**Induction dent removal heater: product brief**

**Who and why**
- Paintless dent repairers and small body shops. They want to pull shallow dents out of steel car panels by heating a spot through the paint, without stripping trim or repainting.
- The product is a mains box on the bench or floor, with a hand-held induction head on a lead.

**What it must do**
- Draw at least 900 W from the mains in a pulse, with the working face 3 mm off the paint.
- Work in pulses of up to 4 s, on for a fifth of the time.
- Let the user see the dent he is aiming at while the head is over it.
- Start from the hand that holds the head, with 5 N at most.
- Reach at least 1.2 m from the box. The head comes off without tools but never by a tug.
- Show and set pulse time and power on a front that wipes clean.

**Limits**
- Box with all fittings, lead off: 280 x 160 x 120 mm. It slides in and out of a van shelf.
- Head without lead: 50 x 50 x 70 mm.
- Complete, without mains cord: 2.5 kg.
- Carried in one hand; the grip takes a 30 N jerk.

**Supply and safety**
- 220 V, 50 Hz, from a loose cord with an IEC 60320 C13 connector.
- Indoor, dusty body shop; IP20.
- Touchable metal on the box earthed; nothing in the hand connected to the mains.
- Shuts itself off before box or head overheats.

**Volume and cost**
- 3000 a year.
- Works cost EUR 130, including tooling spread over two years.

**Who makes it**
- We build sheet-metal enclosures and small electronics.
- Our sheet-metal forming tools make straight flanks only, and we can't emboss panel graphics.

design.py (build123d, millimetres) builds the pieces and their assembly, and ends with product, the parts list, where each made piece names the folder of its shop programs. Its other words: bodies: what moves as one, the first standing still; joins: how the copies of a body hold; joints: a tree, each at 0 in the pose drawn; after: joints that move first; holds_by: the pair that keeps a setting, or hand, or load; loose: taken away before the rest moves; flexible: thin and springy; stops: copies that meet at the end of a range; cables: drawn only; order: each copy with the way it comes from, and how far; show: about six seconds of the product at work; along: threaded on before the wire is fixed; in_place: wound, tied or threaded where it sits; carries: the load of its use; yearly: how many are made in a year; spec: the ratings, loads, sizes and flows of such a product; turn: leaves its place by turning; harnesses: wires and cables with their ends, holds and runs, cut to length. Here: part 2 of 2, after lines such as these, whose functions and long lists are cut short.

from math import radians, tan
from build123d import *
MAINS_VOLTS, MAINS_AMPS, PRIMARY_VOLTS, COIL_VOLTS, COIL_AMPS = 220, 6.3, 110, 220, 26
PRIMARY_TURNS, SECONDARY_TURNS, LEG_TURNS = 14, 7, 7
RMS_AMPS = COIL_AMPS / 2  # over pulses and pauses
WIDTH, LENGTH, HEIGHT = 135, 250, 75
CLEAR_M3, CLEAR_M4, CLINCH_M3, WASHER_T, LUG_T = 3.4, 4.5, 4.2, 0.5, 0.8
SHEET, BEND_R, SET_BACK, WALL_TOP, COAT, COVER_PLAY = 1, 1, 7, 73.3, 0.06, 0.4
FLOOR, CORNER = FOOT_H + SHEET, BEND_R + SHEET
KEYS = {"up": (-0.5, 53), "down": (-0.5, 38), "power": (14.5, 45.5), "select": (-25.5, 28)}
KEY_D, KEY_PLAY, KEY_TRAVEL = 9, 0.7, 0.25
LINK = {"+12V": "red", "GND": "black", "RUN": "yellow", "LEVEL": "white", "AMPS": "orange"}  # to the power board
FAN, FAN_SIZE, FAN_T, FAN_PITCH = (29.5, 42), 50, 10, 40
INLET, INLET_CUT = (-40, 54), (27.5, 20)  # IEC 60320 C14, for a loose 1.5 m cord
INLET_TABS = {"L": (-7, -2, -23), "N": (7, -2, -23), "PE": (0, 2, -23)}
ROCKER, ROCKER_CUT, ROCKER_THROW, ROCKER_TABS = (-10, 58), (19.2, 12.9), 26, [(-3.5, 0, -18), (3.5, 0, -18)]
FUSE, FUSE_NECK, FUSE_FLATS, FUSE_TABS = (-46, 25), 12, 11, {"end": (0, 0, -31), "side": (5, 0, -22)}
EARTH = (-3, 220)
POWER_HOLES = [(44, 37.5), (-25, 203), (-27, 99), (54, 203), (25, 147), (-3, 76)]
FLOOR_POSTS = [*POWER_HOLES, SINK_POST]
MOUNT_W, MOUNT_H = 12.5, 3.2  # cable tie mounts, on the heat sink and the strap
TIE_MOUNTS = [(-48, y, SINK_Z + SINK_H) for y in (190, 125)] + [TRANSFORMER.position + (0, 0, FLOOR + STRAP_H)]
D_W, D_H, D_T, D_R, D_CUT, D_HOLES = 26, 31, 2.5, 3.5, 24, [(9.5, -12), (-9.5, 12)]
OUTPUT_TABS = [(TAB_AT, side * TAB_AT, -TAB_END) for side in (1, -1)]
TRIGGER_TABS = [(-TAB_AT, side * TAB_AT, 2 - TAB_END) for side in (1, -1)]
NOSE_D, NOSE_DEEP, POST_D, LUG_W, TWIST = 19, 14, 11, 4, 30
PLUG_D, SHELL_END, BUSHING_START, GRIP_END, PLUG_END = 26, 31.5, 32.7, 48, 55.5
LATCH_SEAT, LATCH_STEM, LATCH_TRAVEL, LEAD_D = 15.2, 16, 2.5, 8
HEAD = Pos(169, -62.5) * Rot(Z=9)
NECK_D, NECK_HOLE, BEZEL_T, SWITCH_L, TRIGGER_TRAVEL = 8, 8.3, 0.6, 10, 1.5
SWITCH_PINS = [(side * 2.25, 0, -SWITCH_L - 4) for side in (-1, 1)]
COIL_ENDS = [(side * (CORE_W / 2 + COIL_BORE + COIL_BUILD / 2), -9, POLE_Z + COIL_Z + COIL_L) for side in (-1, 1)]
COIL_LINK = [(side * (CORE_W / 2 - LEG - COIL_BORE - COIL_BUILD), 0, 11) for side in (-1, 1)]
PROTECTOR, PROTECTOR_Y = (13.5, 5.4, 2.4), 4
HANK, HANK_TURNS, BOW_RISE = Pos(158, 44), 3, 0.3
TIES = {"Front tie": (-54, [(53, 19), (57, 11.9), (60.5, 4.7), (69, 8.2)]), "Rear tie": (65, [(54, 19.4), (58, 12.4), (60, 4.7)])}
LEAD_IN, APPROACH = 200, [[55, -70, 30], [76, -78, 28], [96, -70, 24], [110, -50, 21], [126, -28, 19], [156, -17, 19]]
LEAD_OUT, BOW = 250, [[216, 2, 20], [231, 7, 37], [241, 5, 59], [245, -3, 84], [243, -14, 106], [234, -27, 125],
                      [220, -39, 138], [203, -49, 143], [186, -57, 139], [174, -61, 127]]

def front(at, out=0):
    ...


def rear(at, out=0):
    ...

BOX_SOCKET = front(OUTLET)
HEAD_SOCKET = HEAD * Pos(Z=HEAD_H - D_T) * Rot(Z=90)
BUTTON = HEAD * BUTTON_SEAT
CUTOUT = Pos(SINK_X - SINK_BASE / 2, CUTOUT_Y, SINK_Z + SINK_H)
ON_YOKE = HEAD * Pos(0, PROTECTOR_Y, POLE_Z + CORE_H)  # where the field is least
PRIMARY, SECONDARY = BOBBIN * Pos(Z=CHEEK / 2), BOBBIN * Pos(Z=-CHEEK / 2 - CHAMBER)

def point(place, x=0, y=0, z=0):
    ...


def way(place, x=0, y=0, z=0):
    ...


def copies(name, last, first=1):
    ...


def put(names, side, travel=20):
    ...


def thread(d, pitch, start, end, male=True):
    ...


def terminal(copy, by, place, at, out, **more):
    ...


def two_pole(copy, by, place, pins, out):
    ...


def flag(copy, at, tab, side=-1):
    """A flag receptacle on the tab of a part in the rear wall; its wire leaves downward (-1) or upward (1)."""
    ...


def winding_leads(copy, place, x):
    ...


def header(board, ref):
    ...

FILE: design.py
def loom(name, after, a, b, via, wires, amps=0.01, **more):
    """A harness of one run, wired pin for pin."""
    return {"name": name, "after": after, "ends": {"a": a, "b": b}, "runs": [{"via": ["a", *via, "b"], **more}],
            "wires": [[net, f"a.{n}", f"b.{n}", size, amps] for n, (net, size) in enumerate(wires.items(), 1)]}


def in_head(*points):
    return [point(HEAD, *at) for at in points]


def protector_lead(y):
    return terminal("Head protector-1", "lead", ON_YOKE, (PROTECTOR[0] / 2, y, PROTECTOR[2] / 2), RIGHT)


def lead_run():
    """From the box plug three times round the hank, through its two ties, and up in a bow to the head plug."""
    passes = sorted((angle + 360 * n, f"{tie} {n}", r, z) for tie, (angle, strands) in TIES.items() for n, (r, z) in enumerate(strands))
    run = ["box", LEAD_IN, *APPROACH]
    for (a0, hold, r0, z0), (a1, _, r1, z1) in zip(passes, passes[1:]):
        run += [hold, round(radians(a1 - a0) * (r0 + r1) / 2, 1),
                *[point(HANK * Rot(Z=a0 + (a1 - a0) * t), r0 + (r1 - r0) * t, 0, z0 + (z1 - z0) * t) for t in (n / 8 for n in range(1, 8))]]
    return run + [passes[-1][1], LEAD_OUT, *BOW, "head"]


ABOVE, BELOW, RIGHT, LEFT, BACK, FORE = [0, 0, 1], [0, 0, -1], [1, 0, 0], [-1, 0, 0], [0, 1, 0], [0, -1, 0]
PLUG = "four-pole twist-lock cable plug 250 V 30 A with sprung latch"
PUSH_SWITCH = "sealed momentary panel push button M8 x 0.75 with 10 mm cap, IP67, 4 N, 30 V 0.1 A"
TACTILE = "tactile switch 6 x 6 with 9 mm cap, 1.6 N, 12 V 50 mA"
READOUT = "three-digit LED display 0.4 inch, common cathode"
COOLER = "fan 50 x 50 x 10, 12 V 1 W"
ROCKER_SWITCH = "snap-in rocker switch 250 V 10 A, for a 1.2 panel"
LITZ = "2.5 mm2 litz PTFE white"
PLUGGED = [(1, "box", BOX_SOCKET), (2, "head", HEAD_SOCKET)]

product = {
    "name": "Induction dent removal heater",
    "yearly": 3000,
    "pieces": {
        "Chassis": {"folder": "chassis", "material": "steel DC01", "finish": "black paint"},
        "Cover": {"folder": "cover", "material": "steel DC01", "finish": "black paint"},
        "Handle": {"folder": "handle", "material": "mild steel S235", "finish": "chrome"},
        "Overlay": {"folder": "overlay", "material": "polyester film", "finish": "clear", "flexible": True},
        "Overlay spacer": {"folder": "overlay_spacer", "material": "polyester film", "finish": "#fbb726 plastic"},
        "Control board": {"folder": "control_board", "material": "FR4", "finish": "green plastic"},
        "Power board": {"folder": "power_board", "material": "FR4", "finish": "green plastic"},
        "Insulating sheet": {"folder": "insulating_sheet", "material": "polyester film", "finish": "white plastic"},
        "Heat sink": {"folder": "heat_sink", "material": "aluminium 6063-T6", "finish": "aluminium"},
        "Primary winding": {"folder": "primary_winding", "material": "copper winding", "finish": "copper"},
        "Secondary winding": {"folder": "secondary_winding", "material": "copper winding", "finish": "copper"},
        "Winding wrap": {"folder": "winding_wrap", "material": "insulation winding", "finish": "yellow plastic"},
        "Cushion": {"folder": "cushion", "material": "foam", "finish": "grey rubber"},  # self-adhesive EPDM sponge
        "Core strap": {"folder": "core_strap", "material": "aluminium 5052-H32", "finish": "aluminium"},
        "Head housing": {"folder": "head_housing", "material": "PA6-GF30 V0", "finish": "#36373b plastic"},
        "Socket carrier": {"folder": "socket_carrier", "material": "PA6-GF30 V0", "finish": "#36373b plastic"},
        "Button disc": {"folder": "button_disc", "material": "PC-ABS", "finish": "#f7dc2a plastic"},
        "U core": {"folder": "u_core", "material": "ceramic ferrite MnZn", "finish": "#2b2b2d plastic"},
        "Coil former": {"folder": "coil_former", "material": "insulation winding", "finish": "#e6dcc0 plastic"},
        "Work coil": {"folder": "work_coil", "material": "copper winding", "finish": "copper"},
        "Potting": {"folder": "potting", "material": "cast epoxy", "finish": "black plastic"},
        "Socket": {"bought": "four-pole twist-lock panel socket, D size, 250 V 30 A", "finish": "#2c2c2e plastic", "material": "PA6-GF30", "grams": 12},
        "Plug": {"bought": PLUG, "finish": "#232325 plastic", "material": "PA6-GF30", "grams": 26},
        "Plug bushing": {"bought": PLUG, "finish": "#3f72e0 plastic", "material": "PA6-GF30", "grams": 6},
        "Plug latch": {"bought": PLUG, "finish": "chrome", "material": "zinc", "grams": 3},
        "Trigger switch": {"bought": PUSH_SWITCH, "finish": "black plastic", "material": "PA6", "grams": 1,
                           "threads": thread(NECK_D, 0.75, 0, -SWITCH_L)},
        "Trigger button": {"bought": PUSH_SWITCH, "finish": "#f0382e plastic", "material": "ABS", "grams": 0.4},
        "Trigger nut": {"bought": "brass panel nut M8 x 0.75, 10 across flats", "finish": "brass", "material": "brass", "grams": 0.8,
                        "threads": thread(NECK_D, 0.75, 0, 2.5, male=False)},
        "Key switch": {"bought": TACTILE, "finish": "black plastic", "grams": 0.3},
        "Key cap": {"bought": TACTILE, "finish": "#569be0 plastic", "material": "PA6", "grams": 0.3},
        "Display": {"bought": READOUT, "finish": "#77756f plastic", "grams": 4},
        "LED digits": {"bought": READOUT, "finish": "#d6d4a4 plastic", "grams": 0.5},
        "LED": {"bought": "red 3 mm LED on a spacer, 2 V 5 mA", "finish": "#b39a8c plastic", "grams": 0.2},
        "MOSFET": {"bought": "N-channel MOSFET 600 V 30 A, fast diode, TO-247", "finish": "black plastic", "grams": 6},
        "Ceramic pad": {"bought": "alumina thermal pad 20 x 25 x 1", "finish": "white plastic", "material": "ceramic Al2O3", "grams": 2},
        "Rectifier": {"bought": "bridge rectifier GBU8K, 800 V 8 A", "finish": "black plastic", "grams": 4},
        "Thermal switch": {"bought": "thermal cut-out 80 C, normally closed, with screw tab and leads", "finish": "white plastic", "grams": 3},
        "Head protector": {"bought": "miniature thermal cut-out 80 C, normally closed, insulated case with leads", "finish": "white plastic", "grams": 0.6},
        "Tie mount": {"bought": "self-adhesive cable tie mount 12.5 x 12.5", "finish": "white plastic", "material": "PA6", "grams": 0.3},
        "Sink spacer": {"bought": "brass spacer 6 x 3.2 x 6", "finish": "brass", "material": "brass", "grams": 1},
        "E core": {"bought": "ferrite core half E 42/21/15", "finish": "#2b2b2d plastic", "material": "ceramic ferrite MnZn", "grams": 44},
        "Bobbin": {"bought": "two-chamber bobbin for E 42/15", "finish": "black plastic", "material": "PBT-GF30 V0", "grams": 7},
        "Fan": {"bought": COOLER, "finish": "black plastic", "material": "PBT-GF30", "grams": 12},
        "Fan rotor": {"bought": COOLER, "finish": "black plastic", "material": "PBT-GF30", "grams": 7},
        "Mains inlet": {"bought": "snap-in IEC 60320 C14 inlet 250 V 10 A, for a 1.2 panel", "finish": "black plastic", "material": "PA6 V0", "grams": 10},
        "Mains switch": {"bought": ROCKER_SWITCH, "finish": "black plastic", "material": "PA6 V0", "grams": 4},
        "Mains rocker": {"bought": ROCKER_SWITCH, "finish": "red plastic", "material": "PA6 V0", "grams": 1},
        "Fuse holder": {"bought": "panel fuse holder with fuse 5 x 20, 250 V T8 A", "finish": "black plastic", "material": "PBT-GF30 V0", "grams": 7,
                        "threads": thread(FUSE_NECK, 1, 0, -10)},
        "Foot": {"bought": "screw-on rubber foot 20 x 9 with steel washer inside", "finish": "black rubber", "material": "rubber", "grams": 3},
        **{tie: {"bought": "twist tie", "finish": "#303032 plastic", "material": "PVC", "flexible": True} for tie in TIES},
        "Nut plate": {"bought": "D-size fixing plate with two M3 threads", "finish": "zinc steel", "material": "steel", "grams": 8,
                      "threads": [{"male": False, "d": 3, "pitch": 0.5, "from": [*at, 0], "to": [*at, -3]} for at in D_HOLES]},
        "Socket screw": {"bought": "countersunk screw ISO 7046 M3 x 8", "finish": "zinc steel", "material": "steel", "grams": 0.5,
                         "threads": thread(3, 0.5, -1.5, -8)},
        **dict.fromkeys(("Head screw", "Carrier screw"), {"bought": "countersunk tapping screw ISO 7050 2.9 x 9.5", "finish": "blackened steel",
                                                          "material": "steel", "grams": 0.45, "threads": thread(2.9, -1.1, -1.5, -9.5)}),
        **dict.fromkeys(("Cover washer", "Socket washer"), {"bought": "toothed washer DIN 6798 A 3.2", "finish": "zinc steel",
                                                            "material": "spring steel", "grams": 0.06}),
        **dict.fromkeys(("Toothed washer", "Fan washer"), {"bought": "toothed washer DIN 6798 A 4.3", "finish": "zinc steel",
                                                           "material": "spring steel", "grams": 0.14}),
        "Spring washer": {"bought": "DIN137 M3"},
        "Handle screw": {"bought": "ISO7045 M4x10"},
        "Cover screw": {"bought": "ISO7045 M3x6"},
        "Control screw": {"bought": "ISO7045 M3x6"},
        "Board screw": {"bought": "ISO7045 M3x6"},
        "Foot screw": {"bought": "ISO7045 M3x8"},
        "Sink screw": {"bought": "ISO7045 M3x16"},
        "Sink bolt": {"bought": "ISO4762 M3x40"},
        "Cut-out screw": {"bought": "ISO7045 M3x8"},
        "Rectifier screw": {"bought": "ISO7045 M3x10"},
        "MOSFET screw": {"bought": "ISO7045 M3x12"},
        "Fan screw": {"bought": "ISO7045 M4x16"},
        "Fan nut": {"bought": "ISO4032 M4"},
        "Side nut": {"bought": "CLINCH M3"},
        "Foot nut": {"bought": "CLINCH M3"},
        "Ear stud": {"bought": "STUD M3x6"},
        "Ear nut": {"bought": "ISO4032 M3"},
        "Strap stud": {"bought": "STUD M3x8"},
        "Strap nut": {"bought": "ISO4032 M3"},
        "Front standoff": {"bought": "STANDOFF M3x8"},
        "Floor standoff": {"bought": "STANDOFF M3x8"},
        "Earth stud": {"bought": "STUD M4x12"},
        "Earth nut": {"bought": "ISO4032 M4"},
        "Holder nut": {"bought": "ISO4035 M12x1"},
    },
    "bodies": {
        "box": ["Chassis-1"],
        "head": ["Head housing-1", "U core-1", "Head protector-1", "Potting-1", "Button disc-1", "Trigger switch-1", "Trigger nut-1",
                 "Socket-2", "Socket carrier-1", *[copy for name in ("Work coil", "Coil former", "Head screw", "Carrier screw") for copy in copies(name, 2)]],
        "trigger": ["Trigger button-1"],
        "rotor": ["Fan rotor-1"],
        "rocker": ["Mains rocker-1"],
        **{f"{key} key": [f"Key cap-{n}"] for n, key in enumerate(KEYS, 1)},
        **{f"{end} plug": [f"Plug-{n}", f"Plug bushing-{n}"] for n, end, _ in PLUGGED},
        **{f"{end} latch": [f"Plug latch-{n}"] for n, end, _ in PLUGGED},
    },
    "joins": [
        *[[name, "Chassis-1", "press"] for name in copies("Side nut", 4) + copies("Foot nut", 4) + copies("Ear stud", 4)
          + copies("Front standoff", 4) + copies("Floor standoff", len(FLOOR_POSTS)) + copies("Strap stud", 2) + ["Earth stud-1"]],  # self-clinching
        *[[name, "Chassis-1", "glue"] for name in ("Overlay spacer-1", "Insulating sheet-1", "Cushion-1")],
        ["Overlay-1", "Overlay spacer-1", "glue"],
        *[[name, seat, "glue"] for name, seat in zip(copies("Tie mount", 3), ("Heat sink-1", "Heat sink-1", "Core strap-1"))],
        *[[name, "Chassis-1", "snap"] for name in ("Mains inlet-1", "Mains switch-1")],
        *[[name, "Control board-1", "solder"] for name in ["Display-1"] + copies("LED", 2) + copies("Key switch", 4)],
        *[[name, "Power board-1", "solder"] for name in ["Rectifier-1"] + copies("MOSFET", 2)],
        *[[name, "Bobbin-1", "glue"] for name in ("Primary winding-1", "Secondary winding-1", "E core-1")],
        ["E core-2", "E core-1", "glue"],
        ["Core strap-1", "E core-2", "glue"],
        ["Winding wrap-1", "Primary winding-1", "glue"],
        ["Winding wrap-2", "Secondary winding-1", "glue"],
        *[["Potting-1", name, "glue"] for name in ["Head housing-1", "U core-1"] + copies("Work coil", 2) + copies("Coil former", 2)],
        *[[f"Coil former-{n}", name, "glue"] for n in (1, 2) for name in (f"Work coil-{n}", "U core-1")],
        ["Head protector-1", "U core-1", "glue"],
    ],
    "joints": [
        # With the ties off, the hand takes the head anywhere within the lead's 1.5 m
        {"name": "lift", "type": "slide", "on": "box", "moves": "head", "at": point(HEAD), "axis": ABOVE, "range": [0, 20], "loose": True},
        {"name": "trigger", "type": "slide", "on": "head", "moves": "trigger",
         "at": point(BUTTON), "axis": way(BUTTON, z=-1), "range": [0, TRIGGER_TRAVEL]},
        {"name": "fan", "type": "hinge", "on": "box", "moves": "rotor", "at": point(rear(FAN, -6)), "axis": BACK},
        {"name": "mains", "type": "hinge", "on": "box", "moves": "rocker", "at": point(rear(ROCKER)), "axis": ABOVE, "range": [0, ROCKER_THROW]},
        *[{"name": key, "type": "slide", "on": "box", "moves": f"{key} key",
           "at": point(front(at, -5)), "axis": BACK, "range": [0, KEY_TRAVEL]} for key, at in KEYS.items()],
        # At the end of its twist a plug pulls right out
        *[{"name": f"{end} twist", "type": "hinge", "on": end, "moves": f"{end} plug", "at": point(at), "axis": way(at, z=1),
           "range": [0, TWIST], "after": {f"{end} release": LATCH_TRAVEL}, "holds_by": [f"Plug latch-{n}", f"Socket-{n}"]}
          for n, end, at in PLUGGED],
        *[{"name": f"{end} release", "type": "slide", "on": f"{end} plug", "moves": f"{end} latch",
           "at": point(at, 0, LATCH_SEAT, LATCH_STEM), "axis": way(at, z=1), "range": [0, LATCH_TRAVEL]} for n, end, at in PLUGGED],
    ],
    "stops": [
        {"joint": "trigger", "at": TRIGGER_TRAVEL, "between": ["Trigger button-1", "Trigger switch-1"]},
        *[{"joint": f"{end} twist", "at": TWIST, "between": [f"Plug-{n}", f"Socket-{n}"]} for n, end, _ in PLUGGED],
    ],
    "harnesses": [
        loom("Earth wire", "Earth nut-1", flag("Mains inlet-1", INLET, INLET_TABS["PE"]),
             terminal("Earth stud-1", "ring M4", Pos(*EARTH), (0, 0, FLOOR + WASHER_T), RIGHT, row=ABOVE),
             [68, [36, 229, 42], [25, 229, 18]], {"PE": "1 mm2 green-yellow"}, 0),
        loom("Live wire", "Board screw-1", flag("Mains inlet-1", INLET, INLET_TABS["L"]),
             flag("Fuse holder-1", FUSE, FUSE_TABS["end"], 1), [18], {"L": "1 mm2 brown"}, MAINS_AMPS),
        loom("Fused wire", "Board screw-1", flag("Fuse holder-1", FUSE, FUSE_TABS["side"], 1),
             flag("Mains switch-1", ROCKER, ROCKER_TABS[0]), [43], {"L": "1 mm2 brown"}, MAINS_AMPS),
        {"name": "Mains feed", "after": "Board screw-1",
         "ends": {"switch": flag("Mains switch-1", ROCKER, ROCKER_TABS[1]), "inlet": flag("Mains inlet-1", INLET, INLET_TABS["N"]),
                  "board": header("Power", "J1")},
         "runs": [["switch", 40, "board"], ["inlet", 32, "board"]],
         "wires": [["L", "switch.1", "board.1", "1 mm2 brown", MAINS_AMPS], ["N", "inlet.1", "board.2", "1 mm2 blue", MAINS_AMPS]]},
        {"name": "Fan and cut-out leads", "after": "Tie mount-1",  # tied down along the left side, away from all mains parts
         "ends": {"fan": terminal("Fan-1", "lead", rear(FAN), (23, 13, -SHEET - FAN_T), BELOW),
                  "cut-out": terminal("Thermal switch-1", "lead", CUTOUT, (0, -19.5, 2), FORE), "board": header("Control", "J3")},
         "holds": {f"t{n}": {"tie": f"Tie mount-{n}", "at": point(Pos(*at), z=MOUNT_H + 2), "along": FORE} for n, at in enumerate(TIE_MOUNTS, 1)},
         "runs": [{"via": via, "cover": "sleeve"} for via in (["fan", 45, "t1", 66, "t2", 60, "t3", 45, "board"], ["cut-out", 32, "t2"])],
         "wires": [["+12V", "fan.1", "board.1", "AWG26 red", 0.1], ["GND", "fan.2", "board.2", "AWG26 black", 0.1],
                   ["+12V", "cut-out.1", "board.3", "AWG24 white", 0.02], ["COOL", "cut-out.2", "board.4", "AWG24 white", 0.02]]},
        # All wires that carry the 148 kHz are litz in PTFE sleeving, with tinned ends.
        # The phase lock needs the windings in one sense: their starts, orange and red, go to pin 1
        loom("Primary leads", "Board screw-1", winding_leads("Primary winding-1", PRIMARY, -3.5), header("Power", "J2"),
             [28], {"SW": "1 mm2 litz PTFE orange", "MID": "1 mm2 litz PTFE yellow"}, RMS_AMPS * SECONDARY_TURNS / PRIMARY_TURNS),
        loom("Secondary leads", "Board screw-1", winding_leads("Secondary winding-1", SECONDARY, 3.5), header("Power", "J3"),
             [18], {"TANK": "2.5 mm2 litz PTFE red", "RETURN": LITZ}, RMS_AMPS),
        loom("Output wires", "Board screw-1", two_pole("Socket-1", "solder", BOX_SOCKET, OUTPUT_TABS[::-1], BELOW),
             header("Power", "J4"), [28], dict.fromkeys(("RETURN", "COIL"), LITZ), RMS_AMPS),
        loom("Trigger wires", "Board screw-1", two_pole("Socket-1", "solder", BOX_SOCKET, TRIGGER_TABS, BELOW),
             header("Control", "J2"), [42, [35, 34, 50]], {"TRIG_A": "AWG26 PTFE white", "TRIG_B": "AWG26 PTFE grey"}, cover="sleeve"),
        loom("Board link", "Board screw-1", header("Control", "J1"), header("Power", "J5"),
             [140, [30, 78, 58]], {net: f"AWG24 {colour}" for net, colour in LINK.items()}, 0.2, cover="sleeve"),
        # The head's wires have the slack to lift the carrier until the socket's tabs show
        loom("Coil link", "Work coil-1", *[terminal(f"Work coil-{n}", "lead", HEAD, at, out) for n, at, out in zip((1, 2), COIL_LINK, (RIGHT, LEFT))],
             [9], {"SERIES": LITZ}, RMS_AMPS),
        *[loom(f"Coil lead {n}", "Socket-2", terminal(f"Work coil-{n}", "lead", HEAD, COIL_ENDS[n - 1], ABOVE),
               terminal("Socket-2", "solder", HEAD_SOCKET * Pos(Z=2), OUTPUT_TABS[n - 1], RIGHT),
               [47, *in_head((side * 17, -8, 22), (side * 17, 3, 28), (side * 11, 13.5, 32))], {net: LITZ}, RMS_AMPS)
          for n, side, net in ((1, -1, "COIL"), (2, 1, "RETURN"))],
        loom("Button wire", "Socket-2", terminal("Socket-2", "solder", HEAD_SOCKET, TRIGGER_TABS[0], LEFT),
             terminal("Trigger switch-1", "solder", BUTTON * Pos(Z=1), SWITCH_PINS[0], LEFT, after="Trigger switch-1"),
             [34, *in_head((-9, -13, 36), (-13, -10, 30), (-10, -4, 27))], {"TRIG_A": "AWG28 PTFE white"}, cover="sleeve"),
        loom("Protector feed", "Socket-2", protector_lead(-1.3), terminal("Trigger switch-1", "solder", BUTTON * Pos(Z=1), SWITCH_PINS[1], RIGHT, after="Trigger switch-1"),
             [32, *in_head((13, 0, 24), (13, -8, 25), (8, -9, 28))], {"PRESSED": "AWG28 PTFE white"}, cover="sleeve"),
        loom("Protector return", "Socket-2", protector_lead(1.3), terminal("Socket-2", "solder", HEAD_SOCKET, TRIGGER_TABS[1], LEFT),
             [42, *in_head((13, 4, 27), (14, -6, 35), (9, -13, 36))], {"TRIG_B": "AWG28 PTFE white"}, cover="sleeve"),
        {"name": "Lead",  # not moulded on: wired into the shells and gripped by their chucks before it is plugged in
         "ends": {end: terminal(f"Plug-{n}", "mould", at, (0, 0, GRIP_END), ABOVE) for n, end, at in PLUGGED},
         "holds": {f"{tie} {n}": {"by": f"{tie}-1", "at": point(HANK * Rot(Z=angle), r, 0, z),
                                  "along": way(Rot(Z=angle), 0, 1, BOW_RISE if n == HANK_TURNS else 0)}
                   for tie, (angle, strands) in TIES.items() for n, (r, z) in enumerate(strands)},
         "runs": [lead_run()],
         # Star quad: two litz cores 2.9 over their FEP lie opposite, the trigger cores in the gaps, in a 1.1 sheath
         "cables": [{"kind": "2x2.5 litz + 2x0.25 black cable", "d": LEAD_D, "from": "box", "to": "head",
                     "cores": [["COIL", "1", "1", "red 2.5 mm2", RMS_AMPS], ["RETURN", "2", "2", "black 2.5 mm2", RMS_AMPS],
                               ["TRIG_A", "3", "3", "white 0.25 mm2", 0.01], ["TRIG_B", "4", "4", "grey 0.25 mm2", 0.01]]}]},
    ],
    "order": [
        {"put": ["Chassis-1"]},
        put(copies("Ear stud", 2), FORE),
        put(copies("Ear stud", 4, 3), BACK),
        put(copies("Ear nut", 2), BACK),
        put(copies("Ear nut", 4, 3), FORE),
        put(copies("Foot nut", 4), ABOVE, 80),
        put(copies("Side nut", 2), LEFT),
        put(copies("Side nut", 4, 3), RIGHT),
        put(copies("Floor standoff", len(FLOOR_POSTS)) + copies("Strap stud", 2) + ["Earth stud-1"], BELOW),
        put(copies("Front standoff", 4), FORE),
        put(copies("Foot", 4), BELOW),
        put(copies("Foot screw", 4), BELOW),
        put(["Insulating sheet-1", "Toothed washer-3"], ABOVE, 80),
        {"group": "controls", "steps": [
            {"put": ["Control board-1"]},
            put(["Display-1", "LED digits-1"], FORE),
            put(copies("LED", 2), FORE),
            put(copies("Key switch", 4) + copies("Key cap", 4), FORE)]},
        {"put": ["@controls"], "path": [[0, 20, 0], [0, 0, 70]]},
        put(copies("Control screw", 4), BACK),
        put("Overlay spacer-1", FORE),
        put("Overlay-1", FORE),
        put("Socket-1", FORE, 40),
        put(copies("Socket washer", 2), BACK),
        put("Nut plate-1", BACK, 30),
        put(copies("Socket screw", 2), FORE),
        put(["Fan-1", "Fan rotor-1"], ABOVE, 70),
        put(copies("Fan washer", 4), BACK),
        put(copies("Fan screw", 4), BACK),
        put(copies("Fan nut", 4), FORE),
        put("Fuse holder-1", BACK, 40),
        {"put": ["Holder nut-1"], "path": [[0, -30.5, 0], [0, 0, 70]]},
        put("Mains inlet-1", BACK, 35),
        put(["Mains switch-1", "Mains rocker-1"], BACK, 30),
        *[put(name, ABOVE, 70) for name in ("Toothed washer-4", "Earth nut-1")],
        {"group": "inverter", "steps": [  # the devices' leads are soldered last, once sink and board are screwed together
            {"put": ["Heat sink-1"]},
            put(copies("Ceramic pad", 2), RIGHT),
            put(copies("MOSFET", 2) + ["Rectifier-1"], RIGHT),
            put(copies("Spring washer", 3), RIGHT),
            put(copies("MOSFET screw", 2) + ["Rectifier screw-1"], RIGHT),
            put("Thermal switch-1", ABOVE),
            put("Cut-out screw-1", ABOVE),
            *[put(name, BELOW, 40) for name in (copies("Sink spacer", 3), "Power board-1", copies("Sink screw", 2))]]},
        {"group": "transformer", "steps": [
            {"put": ["Bobbin-1"]},
            {"put": ["Primary winding-1", "Secondary winding-1"], "in_place": "wound"},
            {"put": copies("Winding wrap", 2), "in_place": "wound"},
            put("E core-1", BELOW),
            put("E core-2", ABOVE),
            put("Core strap-1", ABOVE, 50)]},
        *[put(name, ABOVE, 80) for name in ("Cushion-1", "@transformer", copies("Strap nut", 2), "@inverter",
                                            "Sink bolt-1", copies("Board screw", len(POWER_HOLES)), copies("Tie mount", 3))],
        {"group": "lid", "steps": [
            {"put": ["Cover-1"]},
            put("Handle-1", ABOVE),
            put(copies("Toothed washer", 2), BELOW, 80),
            put(copies("Handle screw", 2), BELOW, 80)]},
        put("@lid", ABOVE, 80),
        put(copies("Cover washer", 2), RIGHT),
        put(copies("Cover screw", 2), RIGHT),
        put(copies("Cover washer", 4, 3), LEFT),
        put(copies("Cover screw", 4, 3), LEFT),
        {"group": "inductor", "steps": [
            {"put": ["U core-1"]},
            put(copies("Coil former", 2), BELOW),
            put(copies("Work coil", 2), BELOW),
            put("Head protector-1", ABOVE)]},
        put("Head housing-1", ABOVE),
        put("@inductor", ABOVE, 70),
        {"put": ["Potting-1"], "in_place": "poured"},  # from the open top, between the coils; it rises round them and ends 5 above them
        *[put(name, way(BUTTON, z=1)) for name in ("Button disc-1", ["Trigger switch-1", "Trigger button-1"])],
        {"put": ["Trigger nut-1"], "path": [way(BUTTON, z=-13), [0, 0, 40]]},
        *[put(name, ABOVE, 30) for name in ("Socket carrier-1", "Socket-2", copies("Head screw", 2))],
        put(copies("Carrier screw", 2), way(HEAD, y=1)),
        # The socket's collar holds the sprung latch back until the twist ends
        *[{**put([f"Plug-{n}", f"Plug bushing-{n}", f"Plug latch-{n}"], way(at, z=1), 30),
           "turn": {"at": point(at), "axis": way(at, z=1), "angle": TWIST}} for n, _, at in PLUGGED],
        {"put": [f"{tie}-1" for tie in TIES], "in_place": "tied"},
    ],
    "show": [
        {"move": {"mains": ROCKER_THROW}, "seconds": 0.3},
        {"move": {"power": KEY_TRAVEL}, "seconds": 0.3},
        {"move": {"power": 0}, "light": True, "seconds": 0.4},
        *[{"move": {key: depth}, "seconds": 0.25} for key in ("select", "up") for depth in (KEY_TRAVEL, 0)],
        {"move": {"lift": 20}, "seconds": 0.9},
        {"move": {"lift": 4}, "seconds": 0.7},
        {"move": {"trigger": TRIGGER_TRAVEL}, "seconds": 0.4},
        {"move": {"fan": 1440}, "seconds": 1.5, "steady": True},  # the fan runs whenever the mains is on
        {"move": {"trigger": 0}, "seconds": 0.4},
        {"move": {"lift": 0}, "seconds": 0.5},
    ],
    "carries": [{"on": ["Handle-1"], "newtons": 40, "way": ABOVE}],  # 15 N of it is the box's weight, the rest a jolt
    "spec": {
        "volts": MAINS_VOLTS, "watts": 1000, "ip": 20, "size": [LENGTH, WIDTH, HEIGHT],  # the box, without handle, lead and head
        "grams": 2000,
        "mates": [["Mains inlet-1", "IEC 60320 C14"], ["Socket-1", "four-pole twist-lock"]],
        "work": [{"drive": "trigger", "by": "finger", "out": "trigger", "travel": TRIGGER_TRAVEL, "newtons": 4}],  # starts the heat
    },
}
